**Hand-over note: brake lever for flat handlebars**

I visited a bicycle assembler who needs a two-finger hand lever for cable brakes of the long-pull kind, rim or disc. It goes on mid-priced city and trail bikes. Cost matters, but it mustn't look or feel cheap. They want 200,000 a year of this hand; the other hand is a separate order.

**It must fit**
- Handlebar 22.2 mm, with a 30 mm grip. The lever goes on before the grip and may take up 18 mm of bar.
- Brake wire 1.6 mm with a 7 x 6 mm barrel nipple; 5 mm housing with ferrules up to 6 mm.

**It must do**
- Draw at least 15 mm of wire before it meets the grip, at any reach setting.
- Pull the wire with at least 1.8 times the finger force, fingers 25 mm from the lever's end.
- Take the 450 N proof squeeze of ISO 4210 at that point without breaking. In a fall the hand lever may bend but not snap.
- Span no more than 90 mm over lever and grip, along 40 mm of finger length, at the widest setting.
- Let small hands bring it at least 8 mm nearer, with a workshop key.
- Take up 5 mm of cable slack by hand, and hold the setting.
- Let a mechanic change the wire without taking the lever apart.
- Return by itself without a cable, and not rattle. Side play at the pivot: 0.3 mm at most.
- Stay put on the bar under braking.
- Weigh no more than 100 g.
- Live outdoors in rain, mud and road salt, with a little grease now and then.

**The maker**

A volume maker of light-alloy bicycle parts. The volume will pay for dies. Assembly is by hand at benches, with simple fixtures: no shims and no sorting of parts to fit.

# The design

**How much wire, how much force**

Two demands pull against each other. The brake wants 15 mm of wire, and the hand wants at least 1.8 times its own force. Both depend on the distance from the pivot to the point where the wire is held.

I put the pivot 28 mm from the bar's centre, with the fingers about 66 mm from the pivot. The blade then meets a 30 mm grip after about 44 degrees. Setting the reach for small hands will use up some 10 of those, so 34 are left. With the wire held 20 mm from the pivot, the chord over 34 degrees is 2 x 20 x sin 17 = 12 mm, too little. At 40 mm the force ratio is 66/40 = 1.65, too weak. I take 32.1 mm. The ratio at rest is 66/32.1 = 2.06. The wire travel is 23 mm from the widest setting and about 17 mm from the nearest.

The 450 N proof squeeze therefore puts 450 x 66/32.1, about 925 N, into the wire at rest. The wire's lever arm shrinks to about 30 mm by mid-stroke, where a brake in adjustment has bitten, so I size the cable's path for 1,000 N. Wire pull and hand force together then load the pivot with about 1,100 N. If the pads are so worn that they bite only at the grip, the arm is 26 mm and the wire would see about 1,140 N; I haven't sized the path for that case, and it stays open.

**Holding the nipple**

The cheapest anchor is a cross seat in the blade itself. But the blade turns 44 degrees while the wire's direction hardly changes, so the nipple would have to turn in its seat under full load. Where it sticks, the wire bends at the nipple on every stroke. I spend two more pieces: a folded steel link that straddles the blade's arm and swings on a rivet. The wire pulls 8.2 mm from the rivet, so the link follows it.

The cable's axis lies at 10 degrees to the bar. The wire then leaves the adjuster about 6 degrees to one side at rest and 4 to the other at the grip, and a 5.5 mm throat gives it room.

The link is C45 strip, 1.2 mm thick, stamped, folded once and hardened to 38 HRC. The nipple goes in with its wire in a slanted slit. The wire then swings into a cross slot in the fold, whose lips keep it in the middle so that both sides pull. The rivet has a shoulder that seats on one side of the link. Upsetting its tail grips that side only, and the link stays free on the blade.

**The blade**

Die casting would be the cheapest blade, but cast alloy stretches only a few per cent before it breaks, and this piece must bend in a fall. I forge it in 6061 and bring it to T6. That asks for a flat parting through the middle, 3 degrees of draft and round edges. The root is 8 mm thick, and the finger face 11.5 mm.

The neck is about 8.4 mm thick and 10 mm deep. The squeeze acts 36 mm from it: 450 x 36 = 16,200 N mm, over 8.4 x 10²/6 = 140 mm³, is 116 MPa. Rounded edges bring that to perhaps 130, against a yield of 240.

The eye, spring recess, link recesses and small holes are machined. The arm is 3.4 mm thick between the link's sides, and each recess has a 1 mm radius at its floor because the hand's load passes there.

**The bracket and its grip on the bar**

The lever goes on before the grip, so the clamp can be a closed ring with one slit. A hinged clamp would add a piece and a joint for nothing. One M5 screw at 3 Nm pulls with roughly 3/(0.2 x 0.005) = 3,000 N. The ring is 15.5 mm wide with a 3.15 mm wall, so it carries over 60 MPa for years. Glass-filled nylon would creep under that. I choose die-cast A380, painted black; 200,000 a year pays for a die with two slides.

The bore is 22.3 mm. Closing it onto the bar takes about 0.3 mm of circumference, so the 4 mm slit stays well open. The screw's head sits on an ear 10 mm from the slit's middle, where its 9 mm seat just misses the ring. The screw has 8 mm of thread in the other ear, 1.6 diameters.

The pocket for the blade widens by 1.5 degrees a side toward its mouth, so that the slide can draw.

**A pivot that can't be pinched**

A plain bolt and nut through both cheeks would squeeze the fork onto the blade, and the assembler would have to feel for the right torque. Instead the bolt has a 5.95 mm shank whose shoulder lands on a step in the lower cheek. The M4 nylon-insert nut clamps only the 1.8 mm of metal behind that step. The head stays 0.2 mm off its seat, so full torque leaves the fork alone.

The blade turns on two flanged acetal bushes, pressed into its eye. Their pressure is 1,100/(2 x 6 x 4.65) = 20 MPa. The flanges measure 9.7 mm over all and run between milled seats 9.87 mm apart.

A torsion spring of 0.8 mm wire lies round the eye. Wound up 35 degrees at rest, it gives about 30 N mm, which returns the blade and holds it against its stop.

**Reach and cable slack**

The rest stop is an M4 set screw in the blade, with its tip on the bracket's inner wall, pushing along a line 12.5 mm from the pivot. Three turns are 2.1 mm, or nearly 10 degrees, which brings the blade under the fingers about 9 mm nearer the bar. A locking patch holds it. The hole is tapped only 7.5 mm deep from the blade's back, so the 8 mm screw stops with its tip 0.5 mm proud, at the widest setting.

For slack, a hollow M10 x 1 adjuster carries the housing. It comes out 6 mm and still has 5 mm of full thread in the nose. A ribbed ring jams it there. Both are 6061 turned from bar, anodised black. Adjuster, ring and nose each have a 2 mm lengthwise slot. Lined up, they let the wire in from the side; turned apart, they keep it.

**Putting it together**

The link goes over the blade's arm and is riveted. The reach screw, both bushes and the spring follow, so the blade becomes one unit. It slides between the cheeks until the flanges stop, and the spring's free leg catches the bracket and winds up. Then come the nut, the pivot bolt at 1.5 Nm, the adjuster with its ring, and the clamp screw, started loosely.

**Against the brief**

- Bar, wire, nipple and ferrule: met, with a 22.3 mm bore, slots of 1.9 mm or more, a 7.2 mm nipple seat and a 6.1 mm ferrule seat.
- Room on the bar: met, 15.5 mm of the 18.
- Wire travel: met up to three turns of the reach screw, with about 17 mm against 15. Nothing prevents a fifth turn, which would leave about 14, so the screw still needs a stop at three.
- Force ratio: met, 2.06 at rest, its lowest, where 1.8 is asked.
- 450 N squeeze: to be tested. The blade's main sections have margin. The bracket's come close to yield, at an estimated 150 MPa against 160, and I expect small spots to pass it. My estimates are 200 to 225 MPa at the edge of the bracket's pivot hole, where A380 yields at 160, and about 320 MPa in compression at the mouth of the reach screw's hole. With worn pads, 1,140 N would lift the bracket's 150 to about 170. Before the dies are cut, these places need more metal, or a sum that shows they yield without cracking.
- Bending before snapping: to be tested.
- 90 mm span: met at the widest setting as drawn, but a short reach screw can miss it. At the far end of the 40 mm the blade's outer face lies 46.4 mm out from the pivot, and 46.4 + 28 + 15 makes 89 mm. The bracket's wall under the reach screw decides this. If it stood 0.9 mm farther from the blade, the blade would rest 4 degrees wider and the span would hold along only about 34 mm. Those 4 degrees cost some 2 mm of wire travel. Beyond the 40 mm the span grows, to 104 mm at the end of the turned-out tip. A set screw may be 0.3 mm short, and its tip then stops that much deeper. The span grows 61/12.5 = 4.9 times as much, by 1.5 mm, to 91 mm. So the bench turns each screw in until the lever passes a 90 mm gauge, and the patch holds it there. Backed off to its stop, a short screw still lets the blade out too far. That stays open until the hole is tapped less deep, by the screw's 0.3 mm and by whatever the cast wall may stray.
- Reach: met, about 9 mm for the 8 wanted.
- Slack: met, 6 mm, one more than the 5 needed.
- Wire change: met, through the slots and the link's slit.
- Return without rattle: to be tested, with 30 N mm in hand.
- Side play: met, 0.17 mm as drawn. Measured over paint and anodising, the gap between the seats is held to 0.04 mm either way, the eye's width to 0.03 and each flange to 0.025. Together they stray by 0.04 + 0.03 + 2 x 0.025 = 0.12 mm, which gives 0.05 to 0.29 mm without shims or sorting, at the price of closer milling and moulding. With 0.18 mm either way about a nominal of 0.25, I'd expect about a fifth of the levers to lie between 0.3 and 0.43 mm, and a nominal tight enough to prevent that would make some bind. Play in the bores also lets the tip rock about 1.5 mm each way.
- Staying put: to be tested. At best the ring holds 0.15 x 2π x 3,000 = 2,800 N along the bar, against some 220 N from the hand. More than 3 Nm on the screw would risk bending the cast ears for good.
- Mass: met, 90 g under a limit of 100.
- Weather: to be tested. The metal parts are coated and water drains out, but the pivot has no seals and needs its grease.
- Cost: not costed; dies, milling and bench time have yet to be priced.

design.py (build123d, millimetres) builds the pieces and their assembly, and ends with product, the parts list, where each made piece names the folder of its shop programs. Its other words: bodies: what moves as one, the first standing still; joins: how the copies of a body hold; joints: a tree, each at 0 in the pose drawn; after: joints that move first; holds_by: the pair that keeps a setting, or hand, or load; flexible: thin and springy; stops: copies that meet at the end of a range; springs: their two ends; order: each copy with the way it comes from, and how far; show: about six seconds of the product at work; stands: false if it is held, hung or bolted down; mounted: what a wall, door or bench holds; set: formed after fitting; comes_out: pulls right out; part_of: the larger machine; yearly: how many are made in a year; spec: the ratings, loads, sizes and flows of such a product.

FILE: design.py
"""Flat-bar bicycle brake lever, long cable pull.

Bracket and blade are built about the pivot: x along the handlebar toward the adjuster, y toward the bar, z along the pivot bolt.
Outlines are corners (x, y, radius) on the parting plane, counter-clockwise.
"""
from functools import cache
from math import asin, cos, degrees, hypot, radians, sin, tan

from build123d import *


# Clamp
BAR_Y, RING_R = 28, 14.3
BORE_D = 22.3  # seat for the standard 22.2 mm flat handlebar
CLAMP_X, CLAMP_DROP, CLAMP_TILT, SLIT_W = 0, 15, 10, 4
EAR_TIP_R, EAR_HEAD_R, EAR_H, EAR_DRAFT, EAR_EDGE_R = 5.4, 5.8, 11, 4, 1
EAR_SIDE = [(8, 0, 0), (8, -8, 0), (12.5, -10.2, 5), (19, -24, 0), (36, -24, 0), (42.4, 0, 0)]  # y, z; the ends run out as gussets
EAR_END = 10  # from the middle of the slit to the head's seat, which lies outside the band
EAR_CORE_D, EAR_CORE_AT = 3.5, 5.5  # a cored hole under the screw thins the free ear
CLAMP_D, CLAMP_PITCH, CLAMP_L, CLAMP_TAP_L, CLAMP_CLEAR_D, CLAMP_SEAT_D = 5, 0.8, 20, 15.5, 5.5, 9
CLAMP_PLANE = Plane(Pos(CLAMP_X, BAR_Y) * Rot(X=-CLAMP_TILT) * Pos(Z=-CLAMP_DROP) * Rot(X=-90))

# Line of the cable, from the end of the nose, and the reach screw, parallel to it before the blade is turned to its rest
NOSE_END, CABLE_ANGLE = (38, -22.3), 10
THREAD_D, THREAD_PITCH, THREAD_LEAD, NOSE_WALL, NOSE_THREAD_L, NOSE_DRILL_L = 10, 1, 0.5, 11, 14, 15.5
WIRE_SLOT_W = 2  # passes the standard 1.6 mm brake wire
REACH_TIP, REACH_D, REACH_PITCH, REACH_L, REACH_TURNS = (12.5, -10.5), 4, 0.7, 8, 3  # tip, length and travel
REACH_TAP_L = REACH_L  # tapped from the back, so that the screw goes no deeper; only the key passes the rest of the hole
REST_TURN = 4  # the blade rests this much nearer the bar than its outlines are drawn, to keep the span within 90 mm
REST = Rot(Z=-REST_TURN)
CABLE_WAY = Vector(1, 0).rotate(Axis.Z, CABLE_ANGLE)
REACH_WAY = CABLE_WAY.rotate(Axis.Z, -REST_TURN)  # with the blade at rest
CABLE_PLANE = Plane(NOSE_END, x_dir=(0, 0, 1), z_dir=CABLE_WAY)
REACH_PLANE = Plane(REACH_TIP, x_dir=(0, 0, 1), z_dir=-CABLE_WAY)


def slanted(origin, along, across, radius):
    """A corner measured from origin, along and across the line of the cable."""
    point = Vector(origin) + Vector(along, across).rotate(Axis.Z, CABLE_ANGLE)
    return point.X, point.Y, radius


def rested(x, y, radius):
    """A corner given on the blade's outlines, turned to where the blade rests."""
    point = Vector(x, y).rotate(Axis.Z, -REST_TURN)
    return point.X, point.Y, radius


# Bracket
DIE_DRAFT, EDGE_R, CREASE_R = 1.5, 1.5, 1
BAND_LEFT, BAND_RIGHT = -8, 7.5
NECK_Z, NECK_SLOPE, NECK_BLEND_R = 8.2, 18, 45
NECK = [(BAND_LEFT, 44, 0), (BAND_LEFT, 22, 80), (-6.6, -3.5, 6), (-2.2, -8.2, 10), (3.5, -20, 0),
        (26, -20, 0), (26, -16, 0), (17.5, -15, 6), (BAND_RIGHT, 7.5, 35), (BAND_RIGHT, 44, 0)]
NOSE_Z, NOSE_END_Z, NOSE_TAPER_X, NOSE_STOCK = 9.2, 6.5, 8, 0.35
NOSE = [(2, -15.3, 2), (-1.5, -24.5, 4), (12.5, -39, 4.5), slanted(NOSE_END, NOSE_STOCK, -7.5, 2), slanted(NOSE_END, NOSE_STOCK, 6.5, 2)]
GAP_Z, POCKET_R = 4.7, 0.8
POCKET = [(-40, -45, 0), (19, -43, 0), (20, -34.6, 0), slanted(NOSE_END, -NOSE_WALL, -7.3, 1), slanted(NOSE_END, -NOSE_WALL, 5.8, 1),
          (16.5, -18, 3), rested(*slanted(REACH_TIP, 0, -3, 1.5)), rested(*slanted(REACH_TIP, 0, 2.5, 2)), (6.2, 5, 6), (5, 13.5, 1.5), (-40, 15.5, 0)]  # inner walls
BOSS_D, BOSS_Z, BOSS_DRAFT, BOSS_R, BOSS_FOOT_R = 11.5, 10.2, 12, 1, 0.5
HEAD_Z, HEAD_SEAT_D, HEAD_GAP = 7.7, 7.2, 0.2
PIVOT_HOLE_D, STEP_Z, STEP_HOLE_D = 6, -6.8, 4.2  # the bolt's shoulder seats on a step in the lower cheek
NUT_BOSS_Z, NUT_BOSS_DRAFT, NUT_Z, NUT_RECESS_AF, NUT_RECESS_R = -11.6, 4, -8.6, 7.2, 0.6

# Blade
FORGE_DRAFT, BLADE_Z, BLADE_EDGE_R, ROOT_X = 3, 4, 1, -12
ROOT = [(-16, -32.3, 0), (3.5, -35, 20),
        (20.4, -35, 4.4), (9, -23.6, 3), (12.2, -10.5, 3), (5, 4.3, 4), (-2.8, 9.8, 1.5), (-2.8, 5.5, 1),  # lug, back and stop horn
        (-8.7, 2, 6), (-1.3, -10, 7.5), (-1.3, -19, 7.5), (-16, -21.6, 0)]
# Sections of the grip: x, y of the edge toward the bar and of the edge under the fingers, half height, the radius at each edge.
# The first two lie in the root.
GRIP = [(-6, -20, -6, -33.7, BLADE_Z, BLADE_EDGE_R, BLADE_EDGE_R),
        (ROOT_X, -20.9, ROOT_X, -32.85, BLADE_Z, BLADE_EDGE_R, BLADE_EDGE_R),
        (-18, -22, -17.5, -32, 4.2, 1, 1.5),
        (-24, -23, -22.5, -31.5, 5.1, 1, 2.5),
        (-29, -24.5, -26.5, -32, 5.75, 1, 3.5),
        (-33.5, -27, -30.5, -33.5, 5.75, 1, 3.5),
        (-38, -30, -35, -36, 5.75, 1, 3.5),
        (-42.5, -33.5, -40, -39, 5.75, 1, 3.5),
        (-47, -37, -45, -42, 5.75, 1, 3.25),
        (-51.5, -40.5, -49.5, -45, 5.75, 1, 3),
        (-56, -44, -54, -48, 5.75, 1, 2.75),
        (-60.5, -48, -58, -51, 5.75, 0.75, 2.5),
        (-64.5, -52, -60.5, -54, 5.75, 0.75, 3),
        (-67.5, -56, -61, -57.5, 5.75, 1, 4),
        (-69.5, -60.5, -61, -61, 6, 1.75, 5.25)]
TIP_END = (-66.5, -66)
HOLLOW_D, HOLLOW_FROM, HOLLOW_TO = 6, (-70, -60), (-65, -47.5)  # a teardrop in the back of the tip
RECESS_D, RECESS_Z, RECESS_R = 18, 1.5, 1
LUG_Z, LUG_CUT_W, LUG_CUT_L, LUG_CUT_ANGLE, LUG_CUT_R = 1.7, 11, 13, 70, 1
EYE_D, EYE_Z, EYE_BOSS_D, EYE_FACE_D = 8, 3.7, 10, 12
RIVET_AT, TANG_HOLE_D = (9.8, -30.6), 1.2
STROKE = 52 - REST_TURN  # to the stop horn; on the bicycle the grip takes the hand's force first, at about 44 degrees

# Pivot
BOLT_HEAD_D, BOLT_HEAD_H, BOLT_EDGE = 7, 2.5, 0.4
SOCKET_AF, SOCKET_DEPTH, SOCKET_MOUTH_D = 3, 2.2, 4.6
SHANK_D, SHANK_L, SHANK_EDGE, BOLT_THREAD_D, BOLT_PITCH, BOLT_L = 5.95, HEAD_Z - STEP_Z, 0.1, 4, 0.7, 22
BUSH_D, BUSH_BORE_D, BUSH_L, BUSH_LEAD, FLANGE_D, FLANGE_T = 8.05, 6.15, 3.5, 0.3, 10, 1.15  # the bore closes to 6.1 when pressed in
END_PLAY, SEAT_PLAY, SEAT_R = 0.17, 0.2, 4  # of the flanges, between flat seats in the cheeks
SEAT_Z, SEAT_HALF = EYE_Z + FLANGE_T + END_PLAY / 2, FLANGE_D / 2 + SEAT_PLAY

# Return spring; pulling the blade winds it tighter
WIRE_D, COIL_R, COIL_PITCH, COIL_ANGLE, PRELOAD = 0.8, 6, 0.9, 760, 35
LEG_L, LEG_ANGLE, TANG_RUN, TANG_R, TANG_L = 11.5, 5.8, 2, 1.2, 2.5

# Cable link and its rivet
LINK_T, LINK_GAP, LINK_BEND_X, LINK_ANGLE, LINK_SWING = 1.2, 3.6, 13, 20, (-79, 38)
LINK_SIDE = [(LINK_BEND_X, 6.6, 0), (7, 6.6, 6), (-3.8, 2.8, 3.3), (-3.8, -3, 3.3), (8, -5.5, 6), (LINK_BEND_X, -4.9, 0)]
NIPPLE_X, NIPPLE_D = 8.2, 7.2  # seat for the standard 7 x 6 barrel nipple
LINK_SLOT_W, LINK_SLOT_R = 1.9, 0.8  # passes the standard 1.6 mm brake wire
LINK_SLOT_ANGLE = degrees(asin(LINK_SLOT_W / LINK_GAP))
LINK_SLIT_Y = (-0.7, -3.4)  # the way in lies beside the line of pull
LINK_SLIT = [(NIPPLE_X, LINK_SLOT_W / 2), *((LINK_BEND_X, y) for y in LINK_SLIT_Y), (NIPPLE_X, -LINK_SLOT_W / 2)]
RIVET_D, RIVET_TAIL_D, RIVET_PLAY = 4, 3, 0.2
RIVET_HEAD_D, RIVET_SET_D, RIVET_HEAD_H, RIVET_EDGE = 5.6, 4.6, 0.7, 0.3

# Lock ring
LOCK_W, LOCK_D, LOCK_RIB_D, LOCK_CHAMFER = 5, 14, 16.5, 0.5
RIBS, RIB_D, RIB_ROOT_R = 8, 2.5, 0.6

# Barrel adjuster, from its shoulder
SHOULDER_GAP, ADJUSTER_TURN = 0.5, 12
BARREL_BACK_D, BARREL_D, BARREL_END_D, BARREL_WAIST, BARREL_L, BARREL_END_R = 13, 15, 8.5, 5.5, 15.5, 1.5
FLUTES, FLUTE_R, FLUTE_FLOOR = 4, 10, 5.7
RELIEF_D, RELIEF_W, SCREW_CHAMFER, TAKE_UP, ENGAGED = 8.6, 2, 0.7, 6, 5
SCREW_L = SHOULDER_GAP + LOCK_W + THREAD_LEAD + ENGAGED + TAKE_UP + SCREW_CHAMFER
FERRULE_D, FERRULE_L = 6.1, 9  # seat for the ferrule of standard 5 mm brake housing
WIRE_HOLE_D, THROAT_D, THROAT_L, THROAT_MOUTH_D = 2.5, 5.5, 14, 6.5

DRILL_POINT = 0.3  # length of a 118 degree point, in diameters
FAR = 42  # beyond the bracket
LOW = (Align.CENTER, Align.CENTER, Align.MIN)
HIGH = (Align.CENTER, Align.CENTER, Align.MAX)


def outline(corners, plane=Plane.XY):
    """A face from corners (x, y, radius)."""
    with BuildSketch(plane) as sketch:
        with BuildLine():
            FilletPolyline([c[:2] for c in corners], radius=[c[2] for c in corners], close=True)
        make_face()
    return sketch.sketch.face()


def crown(part):
    """The edges between the upper faces of a half and its walls."""
    upper = [f for f in part.faces() if f.normal_at().Z > 0.1]
    return [e for e in part.edges() if sum(e in f.edges() for f in upper) == 1 and e.center().Z > 0.1]


def neck_half():
    """Clamp ring and neck above the parting."""
    slope = radians(NECK_SLOPE)
    tangent = (BAR_Y - RING_R * sin(slope), RING_R * cos(slope))
    knee = (tangent[0] - (tangent[1] - NECK_Z) / tan(slope), NECK_Z)
    with BuildPart() as half:
        extrude(outline(NECK), RING_R + 1, taper=DIE_DRAFT)
        with BuildSketch(Plane.YZ):
            with BuildLine():
                FilletPolyline(tangent, knee, (-FAR, NECK_Z), radius=NECK_BLEND_R)
                Polyline((-FAR, NECK_Z), (-FAR, 0), (BAR_Y + RING_R, 0))
                CenterArc((BAR_Y, 0), RING_R, 0, 90 + NECK_SLOPE)
            make_face()
        extrude(amount=FAR, both=True, mode=Mode.INTERSECT)
        fillet(crown(half.part), EDGE_R)
    return half.part


def nose_half():
    """The nose above the parting; it falls gently toward the adjuster."""
    with BuildPart() as half:
        extrude(outline(NOSE), NOSE_Z + 1, taper=DIE_DRAFT)
        with BuildSketch(Plane.XZ):
            with BuildLine():
                Polyline((FAR, NOSE_END_Z), (FAR, 0), (-FAR, 0), (-FAR, NOSE_Z), (NOSE_TAPER_X, NOSE_Z))
                TangentArc((NOSE_TAPER_X, NOSE_Z), (FAR, NOSE_END_Z), tangent=(1, 0))
            make_face()
        extrude(amount=FAR, both=True, mode=Mode.INTERSECT)
        fillet(crown(half.part), EDGE_R)
    return half.part


@cache
def pocket():
    """The room for the blade between the cheeks; it widens toward its mouth."""
    rise = tan(radians(DIE_DRAFT))
    with BuildPart() as room:
        extrude(outline(POCKET), 2 * GAP_Z, both=True)
        with BuildSketch(Plane.XZ):
            Polygon(*[(x, side * (GAP_Z - x * rise)) for x, side in ((-FAR, -1), (FAR, -1), (FAR, 1), (-FAR, 1))], align=None)
        extrude(amount=2 * FAR, both=True, mode=Mode.INTERSECT)
        fillet([e for e in room.edges() if abs(e.center().Z) > 1], POCKET_R)
    return room.part


def ear():
    """The lug under the ring that takes the clamp screw; its flanks and ends are drafted."""
    lean = radians(EAR_DRAFT)
    with BuildPart() as lug:
        for along, r in ((-1.5 * RING_R, EAR_TIP_R), (RING_R, EAR_HEAD_R)):
            x, y = r * cos(lean), r * sin(lean)
            top = x + (y + EAR_H) * tan(lean)
            with BuildSketch(CLAMP_PLANE.offset(along)):
                with BuildLine():
                    ThreePointArc((x, y), (0, r), (-x, y))
                    Polyline((x, y), (top, -EAR_H), (-top, -EAR_H), (-x, y))
                make_face()
        loft()
        extrude(outline(EAR_SIDE, Plane.YZ), RING_R, both=True, mode=Mode.INTERSECT)
        fillet([e for e in lug.edges(Select.NEW) if e.center().Z < EAR_SIDE[1][1] - 0.1], EAR_EDGE_R)
        with BuildSketch(Plane(CLAMP_PLANE.offset(EAR_CORE_AT).origin)):
            Circle(EAR_CORE_D / 2)
        extrude(amount=-EAR_H, taper=-EAR_DRAFT, mode=Mode.SUBTRACT)
    return lug.part


def boss(height, draft):
    """A round boss on the outside of a cheek."""
    with BuildPart() as stub:
        with BuildSketch(Plane.XY.offset(NECK_Z - 1)):
            Circle(BOSS_D / 2)
        extrude(amount=height - NECK_Z + 1, taper=draft)
        fillet(stub.edges().sort_by(Axis.Z)[-1], BOSS_R)
    return stub.part


@cache
def bracket_body():
    """The bracket's outer form, without pocket and holes."""
    with BuildPart() as body:
        add(neck_half())
        add(nose_half())
        fillet(body.edges(Select.NEW), CREASE_R)
        mirror(about=Plane.XY)
        for stub in (boss(BOSS_Z, BOSS_DRAFT), boss(-NUT_BOSS_Z, NUT_BOSS_DRAFT).mirror(Plane.XY)):
            add(stub)
            fillet(body.edges(Select.NEW), BOSS_FOOT_R)
        add(ear())
        with BuildSketch(Plane.XY.offset(NUT_Z).reverse()) as recess:
            RegularPolygon(NUT_RECESS_AF / 2, 6, major_radius=False)
            fillet(recess.vertices(), NUT_RECESS_R)
        extrude(amount=NUT_Z - NUT_BOSS_Z + 1, taper=-2 * DIE_DRAFT, mode=Mode.SUBTRACT)
    return body.part


def make_bracket():
    with BuildPart() as bracket:
        add(bracket_body())
        add(pocket(), mode=Mode.SUBTRACT)
        with Locations(Pos(0, BAR_Y) * Rot(Y=90)):
            Cylinder(BORE_D / 2, FAR, mode=Mode.SUBTRACT)
        with Locations(CLAMP_PLANE):
            Box(FAR, CLAMP_DROP, SLIT_W, mode=Mode.SUBTRACT)
            Cylinder(CLAMP_D / 2, CLAMP_TAP_L, align=HIGH, mode=Mode.SUBTRACT)
            Cylinder(CLAMP_CLEAR_D / 2, EAR_END, align=LOW, mode=Mode.SUBTRACT)
        with Locations(CLAMP_PLANE.offset(EAR_END)):
            Cylinder(CLAMP_SEAT_D / 2, FAR, align=LOW, mode=Mode.SUBTRACT)
        with BuildSketch(Plane.YZ.offset(SEAT_HALF)):
            RectangleRounded(2 * (SEAT_HALF + SEAT_R), 2 * SEAT_Z, SEAT_R)
        extrude(amount=-FAR, mode=Mode.SUBTRACT)
        Hole(STEP_HOLE_D / 2)
        with Locations((0, 0, BOSS_Z)):
            CounterBoreHole(PIVOT_HOLE_D / 2, HEAD_SEAT_D / 2, BOSS_Z - HEAD_Z + HEAD_GAP, BOSS_Z - STEP_Z)
        with Locations(CABLE_PLANE):
            Box(FAR, FAR, 2 * NOSE_STOCK, align=LOW, mode=Mode.SUBTRACT)
            Cylinder(THREAD_D / 2, NOSE_THREAD_L, align=HIGH, mode=Mode.SUBTRACT)
            Cylinder((THREAD_D - THREAD_PITCH) / 2, NOSE_DRILL_L, align=HIGH, mode=Mode.SUBTRACT)
            Box(WIRE_SLOT_W, FAR, FAR, align=(Align.CENTER, Align.MIN, Align.MAX), mode=Mode.SUBTRACT)
    return bracket.part


def grip_rows():
    """The grip's sections after the root, closed by a dome, with one more between each two on a smooth curve."""
    x0, y0, x1, y1, *sizes = GRIP[-1]
    pole = Vector(TIP_END[0], (y0 + y1) / 2)
    rows = list(GRIP)
    for angle in map(radians, (30, 55, 72, 84)):
        ends = [pole + (Vector(end) - pole) * cos(angle) + (Vector(TIP_END) - pole) * sin(angle) for end in ((x0, y0), (x1, y1))]
        rows.append((ends[0].X, ends[0].Y, ends[1].X, ends[1].Y, *(size * cos(angle) for size in sizes)))
    between = [[(9 * (b + c) - a - d) / 16 for a, b, c, d in zip(*rows[k:k + 4])] for k in range(len(rows) - 3)]
    return [row for pair in zip(between, rows[2:]) for row in pair] + rows[-1:]


def grip_section(x0, y0, x1, y1, half, inner_r, outer_r):
    """A section of the grip: flat toward the bar, round under the fingers, drafted from the parting."""
    across = Vector(x1 - x0, y1 - y0)
    width, lean = across.length, half * tan(radians(FORGE_DRAFT))
    corners = [(0, 0, 0), (lean, -half, inner_r), (width - lean, -half, outer_r), (width, 0, 0), (width - lean, half, outer_r), (lean, half, inner_r)]
    return outline(corners, Plane((x0, y0), x_dir=across, z_dir=across.cross(Vector(0, 0, 1))))


@cache
def blade_forging():
    """A flat root that flows into the finger grip."""
    with BuildPart() as forging:
        extrude(outline(ROOT), BLADE_Z)
        draft(forging.faces().sort_by(Axis.Z)[1:-1], Plane.XY, FORGE_DRAFT)
        fillet([e for e in forging.edges().group_by(Axis.Z)[-1] if e.center().X > ROOT[0][0] + 1], BLADE_EDGE_R)
        mirror(about=Plane.XY)
        split(bisect_by=Plane.YZ.offset(ROOT_X))
        loft([forging.faces().sort_by(Axis.X)[0], *(grip_section(*row) for row in grip_rows())])
    return forging.part


def spring_path():
    """Centre line of the spring: tang, coils, and the leg that bears on the bracket."""
    start, down = LEG_ANGLE - COIL_ANGLE, Vector(0, 0, -1)
    coil = Pos(Z=RECESS_Z + WIRE_D / 2 + 0.1) * Rot(Z=start) * Helix(COIL_PITCH, COIL_PITCH * COIL_ANGLE / 360, COIL_R)
    back, leg = Vector(0, -1).rotate(Axis.Z, start), Vector(0, LEG_L).rotate(Axis.Z, LEG_ANGLE)
    run = coil @ 0 + back * TANG_RUN
    knee = run + (back + down) * TANG_R
    return Wire([Line(knee + down * TANG_L, knee), TangentArc(knee, run, tangent=-down), Line(run, coil @ 0), coil, Line(coil @ 1, coil @ 1 + leg)])


TANG_END, LEG_END = spring_path() @ 0, spring_path() @ 1
TANG_AT = TANG_END.rotate(Axis.Z, REST_TURN)  # on the blade's outlines


def link_recesses():
    """Room for the link on both sides of the lug; the hand's load passes here, so floor and wall meet in a radius."""
    with BuildPart() as room:
        with BuildSketch(Plane.XY.offset(LUG_Z)):
            with Locations(Location(RIVET_AT, LUG_CUT_ANGLE) * Pos(LUG_CUT_L / 2, 0)):
                SlotCenterToCenter(LUG_CUT_L, LUG_CUT_W)
        extrude(amount=BLADE_Z)
        fillet(room.edges().group_by(Axis.Z)[0], LUG_CUT_R)
        mirror(about=Plane.XY)
    return room.part


def make_blade():
    with BuildPart() as blade:
        add(blade_forging())
        with BuildSketch(Plane.XZ) as recess:
            with Locations((EYE_BOSS_D / 2, RECESS_Z)):
                Rectangle((RECESS_D - EYE_BOSS_D) / 2, BLADE_Z, align=Align.MIN)
            fillet(recess.vertices().group_by(Axis.Y)[0], RECESS_R)
        revolve(axis=Axis.Z, mode=Mode.SUBTRACT)
        with BuildSketch(Plane.XY.offset(EYE_Z), Plane.XY.offset(-EYE_Z - BLADE_Z)):
            Circle(EYE_FACE_D / 2)
        extrude(amount=BLADE_Z, mode=Mode.SUBTRACT)
        add(link_recesses(), mode=Mode.SUBTRACT)
        for (x, y), d in (((0, 0), EYE_D), (RIVET_AT, RIVET_D + RIVET_PLAY), ((TANG_AT.X, TANG_AT.Y), TANG_HOLE_D)):
            with Locations((x, y)):
                Hole(d / 2)
        with Locations(REACH_PLANE):
            Cylinder(REACH_D / 2, REACH_TAP_L, align=LOW, mode=Mode.SUBTRACT)
            Cylinder((REACH_D - REACH_PITCH) / 2, 2 * REACH_TAP_L, align=LOW, mode=Mode.SUBTRACT)
        run = Vector(HOLLOW_TO) - Vector(HOLLOW_FROM)
        with BuildSketch(Plane(HOLLOW_FROM, x_dir=run, z_dir=(0, 0, 1))):
            with Locations((run.length / 2, 0)):
                SlotCenterToCenter(run.length, HOLLOW_D)
            split(bisect_by=Plane.XZ, keep=Keep.BOTTOM)
        revolve(axis=Axis(HOLLOW_FROM, run), mode=Mode.SUBTRACT)
    return blade.part

def make_bush():
    """Pressed into the blade's eye; the flange is chamfered to enter the fork."""
    with BuildPart() as bush:
        Cylinder(FLANGE_D / 2, FLANGE_T, align=LOW)
        Cylinder(BUSH_D / 2, BUSH_L, align=HIGH)
        chamfer([bush.edges().sort_by(Axis.Z)[end] for end in (0, -1)], BUSH_LEAD)
        Hole(BUSH_BORE_D / 2)
    return bush.part


def bolt_profile(thread_d):
    """Half section (r, z) of the pivot bolt, from the tip to the mouth of the socket."""
    head, shank, thread = BOLT_HEAD_D / 2, SHANK_D / 2, thread_d / 2
    mouth = BOLT_HEAD_H - (SOCKET_MOUTH_D - SOCKET_AF) / 2
    return [(0, -BOLT_L), (thread - BOLT_EDGE, -BOLT_L), (thread, BOLT_EDGE - BOLT_L), (thread, -SHANK_L),
            (shank - SHANK_EDGE, -SHANK_L), (shank, SHANK_EDGE - SHANK_L), (shank, 0), (head, 0), (head, BOLT_HEAD_H - BOLT_EDGE),
            (head - BOLT_EDGE, BOLT_HEAD_H), (SOCKET_MOUTH_D / 2, BOLT_HEAD_H), (SOCKET_AF / 2, mouth), (0, mouth)]

def make_pivot_bolt():
    with BuildPart() as bolt:
        with BuildSketch(Plane.XZ):
            Polygon(*bolt_profile(BOLT_THREAD_D), align=None)
        revolve(axis=Axis.Z)
        with BuildSketch(Plane.XY.offset(BOLT_HEAD_H)):
            RegularPolygon(SOCKET_AF / 2, 6, major_radius=False)
        extrude(amount=-SOCKET_DEPTH, mode=Mode.SUBTRACT)
    return bolt.part


def make_return_spring():
    path = spring_path()
    with BuildPart() as spring:
        with BuildSketch(Plane(path @ 0, z_dir=path % 0)):
            Circle(WIRE_D / 2)
        sweep(path=path)
    return spring.part


def make_cable_link():
    """A folded stirrup, about its rivet. The wire goes in by a slanted slit in the lower side, then swings into
    a cross slot in the fold, whose lips keep it and its nipple in the middle."""
    inner, (near, far) = LINK_GAP / 2, LINK_SLIT_Y
    fold = Pos(LINK_BEND_X, 0)
    with BuildPart() as link:
        extrude(outline(LINK_SIDE, Plane.XY.offset(inner)), LINK_T)
        mirror(about=Plane.XY)
        revolve(link.faces().group_by(Axis.X)[-1].sort_by(Axis.Z)[-1], Axis(fold.position, (0, 1, 0)), 180)
        Hole((RIVET_TAIL_D + RIVET_PLAY) / 2)
        Cylinder((RIVET_D + RIVET_PLAY) / 2, LINK_GAP, align=LOW, mode=Mode.SUBTRACT)
        with Locations((NIPPLE_X, 0)):
            Hole(NIPPLE_D / 2)
        with BuildSketch():
            Polygon(*LINK_SLIT[::-1], align=None)
            with Locations((LINK_BEND_X, far)):
                Rectangle(LINK_GAP, near - far, align=Align.MIN)
        extrude(amount=-LINK_GAP, mode=Mode.SUBTRACT)
        with BuildSketch(Plane.XZ.offset(-far)):
            with Locations(fold):
                Polygon((0, 0), *(Vector(2 * LINK_GAP, 0).rotate(Axis.Z, side * LINK_SLOT_ANGLE) for side in (-1, 1)), align=None)
        extrude(amount=far - LINK_SLOT_W / 2, mode=Mode.SUBTRACT)
        fillet([e for e in link.edges() if abs(e.length - LINK_T) < 0.01 and e.center().X > LINK_BEND_X + LINK_T
                and (e.center().Z > 0 or e.center().Y > 0)], LINK_SLOT_R)
    return link.part


def rivet_profile():
    """Half section (r, z) of the rivet's head and body, down to the shoulder at z = 0."""
    neck = LINK_GAP + LINK_T + RIVET_PLAY / 2
    top, head = neck + RIVET_HEAD_H, RIVET_HEAD_D / 2
    return [(0, top), (head - RIVET_EDGE, top), (head, top - RIVET_EDGE), (head, neck), (RIVET_D / 2, neck), (RIVET_D / 2, 0), (RIVET_TAIL_D / 2, 0)]


def make_link_rivet():
    with BuildPart() as rivet:
        with BuildSketch(Plane.XZ):
            Polygon(*rivet_profile(), (RIVET_TAIL_D / 2, -LINK_T), (0, -LINK_T), align=None)
        revolve(axis=Axis.Z)
        with Locations((0, 0, -LINK_T)):
            Cylinder(RIVET_SET_D / 2, RIVET_HEAD_H, align=HIGH)
        fillet(rivet.edges().sort_by(Axis.Z)[0], RIVET_EDGE)
    return rivet.part


def ribbed_section():
    with BuildSketch() as section:
        Circle(LOCK_D / 2)
        with PolarLocations((LOCK_RIB_D - RIB_D) / 2, RIBS, 180 / RIBS):
            Circle(RIB_D / 2)
        fillet([v for v in section.vertices() if abs(hypot(v.X, v.Y) - LOCK_D / 2) < 0.01], RIB_ROOT_R)
    return section.face()


def make_lock_ring():
    with BuildPart() as ring:
        extrude(ribbed_section(), LOCK_W)
        with BuildSketch(Plane.XZ) as turned:
            with Locations((THREAD_D / 2, 0)):
                Rectangle(LOCK_RIB_D / 2 - THREAD_D / 2 + 0.1, LOCK_W, align=Align.MIN)
            chamfer(turned.vertices().group_by(Axis.X)[-1], LOCK_CHAMFER)
        revolve(axis=Axis.Z, mode=Mode.INTERSECT)
        Box(LOCK_D, WIRE_SLOT_W, LOCK_W, align=(Align.MAX, Align.CENTER, Align.MIN), mode=Mode.SUBTRACT)
    return ring.part


def barrel_profile():
    """The bullet-shaped head (r, z), from its shoulder to its end."""
    waist = (BARREL_D / 2, BARREL_WAIST)
    with BuildSketch() as head:
        with BuildLine():
            TangentArc(waist, (BARREL_BACK_D / 2, 0), tangent=(0, -1))
            TangentArc(waist, (BARREL_END_D / 2, BARREL_L), tangent=(0, 1))
            Polyline((BARREL_END_D / 2, BARREL_L), (0, BARREL_L), (0, 0), (BARREL_BACK_D / 2, 0))
        make_face()
        fillet(head.vertices().group_by(Axis.Y)[-1].sort_by(Axis.X)[-1], BARREL_END_R)
    return head.face()


def make_adjuster():
    thread, relief = THREAD_D / 2, RELIEF_D / 2
    with BuildPart() as adjuster:
        with BuildSketch(Plane.XZ):
            add(barrel_profile())
            Polygon((0, 0), (0, -SCREW_L), (thread - SCREW_CHAMFER, -SCREW_L), (thread, SCREW_CHAMFER - SCREW_L),
                    (thread, -RELIEF_W), (relief, -RELIEF_W), (relief, 0), align=None)
        revolve(axis=Axis.Z)
        with PolarLocations(FLUTE_FLOOR + FLUTE_R, FLUTES):
            Cylinder(FLUTE_R, BARREL_L, align=LOW, mode=Mode.SUBTRACT)
        Hole(WIRE_HOLE_D / 2)
        with Locations((0, 0, BARREL_L)):
            Cylinder(FERRULE_D / 2, FERRULE_L, align=HIGH, mode=Mode.SUBTRACT)
        with Locations((0, 0, THROAT_L - SCREW_L)):
            Cylinder(THROAT_D / 2, THROAT_L, align=HIGH, mode=Mode.SUBTRACT)
            Cone(THROAT_D / 2, 0, DRILL_POINT * THROAT_D, align=LOW, mode=Mode.SUBTRACT)
        with Locations((0, 0, -SCREW_L)):
            Cone(THROAT_MOUTH_D / 2, 0, THROAT_MOUTH_D / 2, align=LOW, mode=Mode.SUBTRACT)
            Box(BARREL_D, WIRE_SLOT_W, SCREW_L + BARREL_L, align=(Align.MAX, Align.CENTER, Align.MIN), mode=Mode.SUBTRACT)
    return adjuster.part


def make_clamp_screw():
    """ISO 4762 socket cap screw."""
    with BuildPart() as screw:
        Cylinder(8.5 / 2, CLAMP_D, align=LOW)
        chamfer(screw.edges().sort_by(Axis.Z)[-1], 0.4)
        Cylinder(CLAMP_D / 2, CLAMP_L, align=HIGH)
        chamfer(screw.edges().sort_by(Axis.Z)[0], 0.6)
        with BuildSketch(Plane.XY.offset(CLAMP_D)):
            RegularPolygon(2, 6, major_radius=False)
        extrude(amount=-2.75, mode=Mode.SUBTRACT)
    return screw.part


def make_reach_screw():
    """ISO 4026 set screw; its tip is the blade's rest stop."""
    with BuildPart() as screw:
        Cylinder(REACH_D / 2, REACH_L, align=HIGH)
        chamfer(screw.edges().sort_by(Axis.Z)[0], 0.45)
        with BuildSketch():
            RegularPolygon(1, 6, major_radius=False)
        extrude(amount=-2.5, mode=Mode.SUBTRACT)
    return screw.part


def make_pivot_nut():
    """ISO 10511 nylon-insert nut. At 1.5 Nm it clamps the lower cheek to the bolt's shoulder, and leaves the fork alone."""
    with BuildPart() as nut:
        with BuildSketch():
            RegularPolygon(3.5, 6, major_radius=False)
        extrude(amount=3.2)
        Cylinder(3.3, 5, align=LOW)
        chamfer(nut.edges().sort_by(Axis.Z)[-1], 0.5)
        Hole(BOLT_THREAD_D / 2)
    return nut.part


FLOOR = Pos(Z=22.5)  # the clamp's ear is lowest
LINK_PLACE = FLOOR * REST * Location(RIVET_AT, LINK_ANGLE)

if __name__ == "__main__":
    bush = make_bush()
    assembly = Compound(children=[
        FLOOR * make_bracket(),  # Bracket-1
        FLOOR * REST * make_blade(),  # Blade-1
        *[FLOOR * Rot(X=turn) * Pos(Z=EYE_Z) * bush for turn in (0, 180)],  # Pivot bush
        FLOOR * Pos(Z=HEAD_Z) * make_pivot_bolt(),  # Pivot bolt-1
        FLOOR * Pos(Z=NUT_Z) * Rot(X=180) * make_pivot_nut(),  # Pivot nut-1
        FLOOR * make_return_spring(),  # Return spring-1
        LINK_PLACE * make_cable_link(),  # Cable link-1
        LINK_PLACE * Pos(Z=-LINK_GAP / 2) * make_link_rivet(),  # Link rivet-1
        FLOOR * REST * REACH_PLANE.offset(REACH_L).location * make_reach_screw(),  # Reach screw-1
        FLOOR * CABLE_PLANE.location * make_lock_ring(),  # Lock ring-1
        FLOOR * CABLE_PLANE.offset(LOCK_W + SHOULDER_GAP).location * Rot(Z=ADJUSTER_TURN) * make_adjuster(),  # Barrel adjuster-1
        FLOOR * CLAMP_PLANE.offset(EAR_END).location * make_clamp_screw(),  # Clamp screw-1
    ])


def at(*point):
    return list(Vector(*point) + FLOOR.position)


def on_blade(*point):
    return list((FLOOR * REST * Pos(*point)).position)


def thread(male, d, pitch, plane, start, end):
    return {"male": male, "d": d, "pitch": pitch, "from": list(plane.offset(start).origin), "to": list(plane.offset(end).origin)}


TAKE_UP_TURN = 360 * TAKE_UP / THREAD_PITCH

product = {
    "name": "Bicycle brake lever",
    "yearly": 200000,
    "pieces": {
        "Bracket": {"folder": "bracket", "material": "aluminium A380", "finish": "#1c1c24 paint",
                    "threads": [thread(False, THREAD_D, THREAD_PITCH, CABLE_PLANE, 0, -NOSE_THREAD_L)]},
        "Blade": {"folder": "blade", "material": "aluminium 6061-T6", "finish": "aluminium"},  # brought to T6 after forging, and clear anodised
        "Pivot bush": {"folder": "pivot_bush", "material": "acetal (POM)", "finish": "black plastic"},
        # Pivot bolt, spring and clamp screw wear black zinc flake against the weather, not black oxide
        "Pivot bolt": {"folder": "pivot_bolt", "material": "bolt steel 23MnB4", "finish": "blackened steel"},
        "Return spring": {"folder": "return_spring", "material": "spring steel", "finish": "blackened steel", "flexible": True},
        "Cable link": {"folder": "cable_link", "material": "steel C45", "finish": "zinc steel"},
        "Link rivet": {"folder": "link_rivet", "material": "cold-heading steel C10C", "finish": "zinc steel", "set": True},
        "Lock ring": {"folder": "lock_ring", "material": "aluminium 6061-T6", "finish": "black anodised",
                      "threads": [thread(False, THREAD_D, THREAD_PITCH, Plane.XY, 0, LOCK_W)]},
        "Barrel adjuster": {"folder": "adjuster", "material": "aluminium 6061-T6", "finish": "black anodised",
                            "threads": [thread(True, THREAD_D, THREAD_PITCH, Plane.XY, -RELIEF_W, -SCREW_L)]},
        "Pivot nut": {"bought": "ISO10511 M4", "finish": "zinc steel"},
        "Reach screw": {"bought": "ISO4026 M4x8 with nylon locking patch", "finish": "zinc steel"},
        "Clamp screw": {"bought": "ISO4762 M5x20", "finish": "blackened steel"},
    },
    "bodies": {
        "bracket": ["Bracket-1", "Pivot bolt-1", "Pivot nut-1", "Clamp screw-1", "Return spring-1"],
        "blade": ["Blade-1", "Pivot bush-1", "Pivot bush-2"],
        "link": ["Cable link-1", "Link rivet-1"],
        "reach screw": ["Reach screw-1"],
        "adjuster": ["Barrel adjuster-1"],
        "lock ring": ["Lock ring-1"],
    },
    "joins": [["Link rivet-1", "Cable link-1", "stake"], ["Pivot bush-1", "Blade-1", "press"], ["Pivot bush-2", "Blade-1", "press"]],
    "joints": [
        {"name": "pull", "type": "hinge", "on": "bracket", "moves": "blade", "at": at(0, 0), "axis": [0, 0, -1], "range": [0, STROKE]},
        # The bicycle's brake wire, which is not drawn, holds the link in line and is pulled by it
        {"name": "swing", "type": "hinge", "on": "blade", "moves": "link", "at": on_blade(*RIVET_AT), "axis": [0, 0, 1],
         "range": list(LINK_SWING), "after": {"pull": STROKE}, "holds_by": "load"},
        {"name": "reach", "type": "screw", "on": "blade", "moves": "reach screw", "at": on_blade(*REACH_TIP), "axis": list(REACH_WAY),
         "pitch": REACH_PITCH, "range": [0, 360 * REACH_TURNS], "after": {"pull": 15}},
        {"name": "take-up", "type": "screw", "on": "bracket", "moves": "adjuster", "at": at(*NOSE_END), "axis": list(CABLE_WAY),
         "pitch": THREAD_PITCH, "range": [0, 360 * (SCREW_L + 1.5) / THREAD_PITCH], "comes_out": True, "holds_by": ["Lock ring-1", "Bracket-1"]},
        # The ring runs back as far as the adjuster is out, and off its end once the adjuster has left the nose
        {"name": "lock", "type": "screw", "on": "adjuster", "moves": "lock ring", "at": at(*NOSE_END), "axis": list(-CABLE_WAY),
         "pitch": THREAD_PITCH, "range": [0, TAKE_UP_TURN], "after": {"take-up": TAKE_UP_TURN}},
    ],
    "stops": [
        {"joint": "pull", "at": 0, "between": ["Reach screw-1", "Bracket-1"]},
        {"joint": "pull", "at": STROKE, "between": ["Blade-1", "Bracket-1"]},
        *({"joint": "swing", "at": end, "between": ["Cable link-1", "Blade-1"]} for end in LINK_SWING),
        {"joint": "take-up", "at": 0, "between": ["Lock ring-1", "Bracket-1"]},
        {"joint": "lock", "at": TAKE_UP_TURN, "between": ["Lock ring-1", "Bracket-1"]},
    ],
    "springs": [{"copy": "Return spring-1", "from": ["bracket", at(*LEG_END)], "to": ["blade", at(*TANG_END)]}],
    "order": [
        {"put": ["Bracket-1"]},
        {"group": "blade", "steps": [
            {"put": ["Blade-1"]},
            {"put": ["Cable link-1"], "from": list(LINK_PLACE.x_axis.direction), "travel": 15},
            {"put": ["Link rivet-1"], "from": [0, 0, 1], "travel": 12},
            {"put": ["Reach screw-1"], "from": list(REACH_WAY), "travel": 10},
            {"put": ["Pivot bush-1"], "from": [0, 0, 1], "travel": 8},
            {"put": ["Pivot bush-2"], "from": [0, 0, -1], "travel": 8},
            {"put": ["Return spring-1"], "from": [0, 0, 1], "travel": 10}]},
        {"put": ["@blade"], "from": [-1, 0, 0], "travel": 40},
        {"put": ["Pivot nut-1"], "from": [0, 0, -1], "travel": 8},
        {"put": ["Pivot bolt-1"], "from": [0, 0, 1], "travel": 25},
        {"group": "adjuster", "steps": [
            {"put": ["Barrel adjuster-1"]},
            {"put": ["Lock ring-1"], "from": list(-CABLE_WAY), "travel": 18}]},
        {"put": ["@adjuster"], "from": list(CABLE_WAY), "travel": 15},
        {"put": ["Clamp screw-1"], "from": list(CLAMP_PLANE.z_dir), "travel": 26},
    ],
    "show": [
        {"move": {"pull": 31, "swing": 25}, "seconds": 1.2},
        {"move": {"pull": 0, "swing": 0}, "seconds": 0.6},
        {"move": {"take-up": 1080}, "seconds": 1.3},
        {"move": {"lock": 1080}, "seconds": 1.3},
        {"move": {"pull": 24, "swing": 20}, "seconds": 1},
        {"move": {"pull": 0, "swing": 0}, "seconds": 0.6},
    ],
    "stands": False,
    "mounted": ["Bracket-1"],
    "part_of": "bicycle",
    "spec": {
        "size": [133, 104, 37], "grams": 90,
        # A 450 N squeeze, 25 mm from the blade's tip, puts 1000 N into the wire and its housing
        "loads": [{"on": "Blade-1", "newtons": 450, "way": [-0.49, 0.87, 0], "at": on_blade(*GRIP[9][2:4])},
                  *({"on": "Cable link-1", "newtons": 500, "way": list(LINK_PLACE.x_axis.direction),
                     "at": list((LINK_PLACE * Pos(NIPPLE_X + NIPPLE_D / 2, 0, side * (LINK_GAP + LINK_T) / 2)).position)} for side in (1, -1)),
                  {"on": "Barrel adjuster-1", "newtons": 1000, "way": list(-CABLE_WAY)}],
    },
}
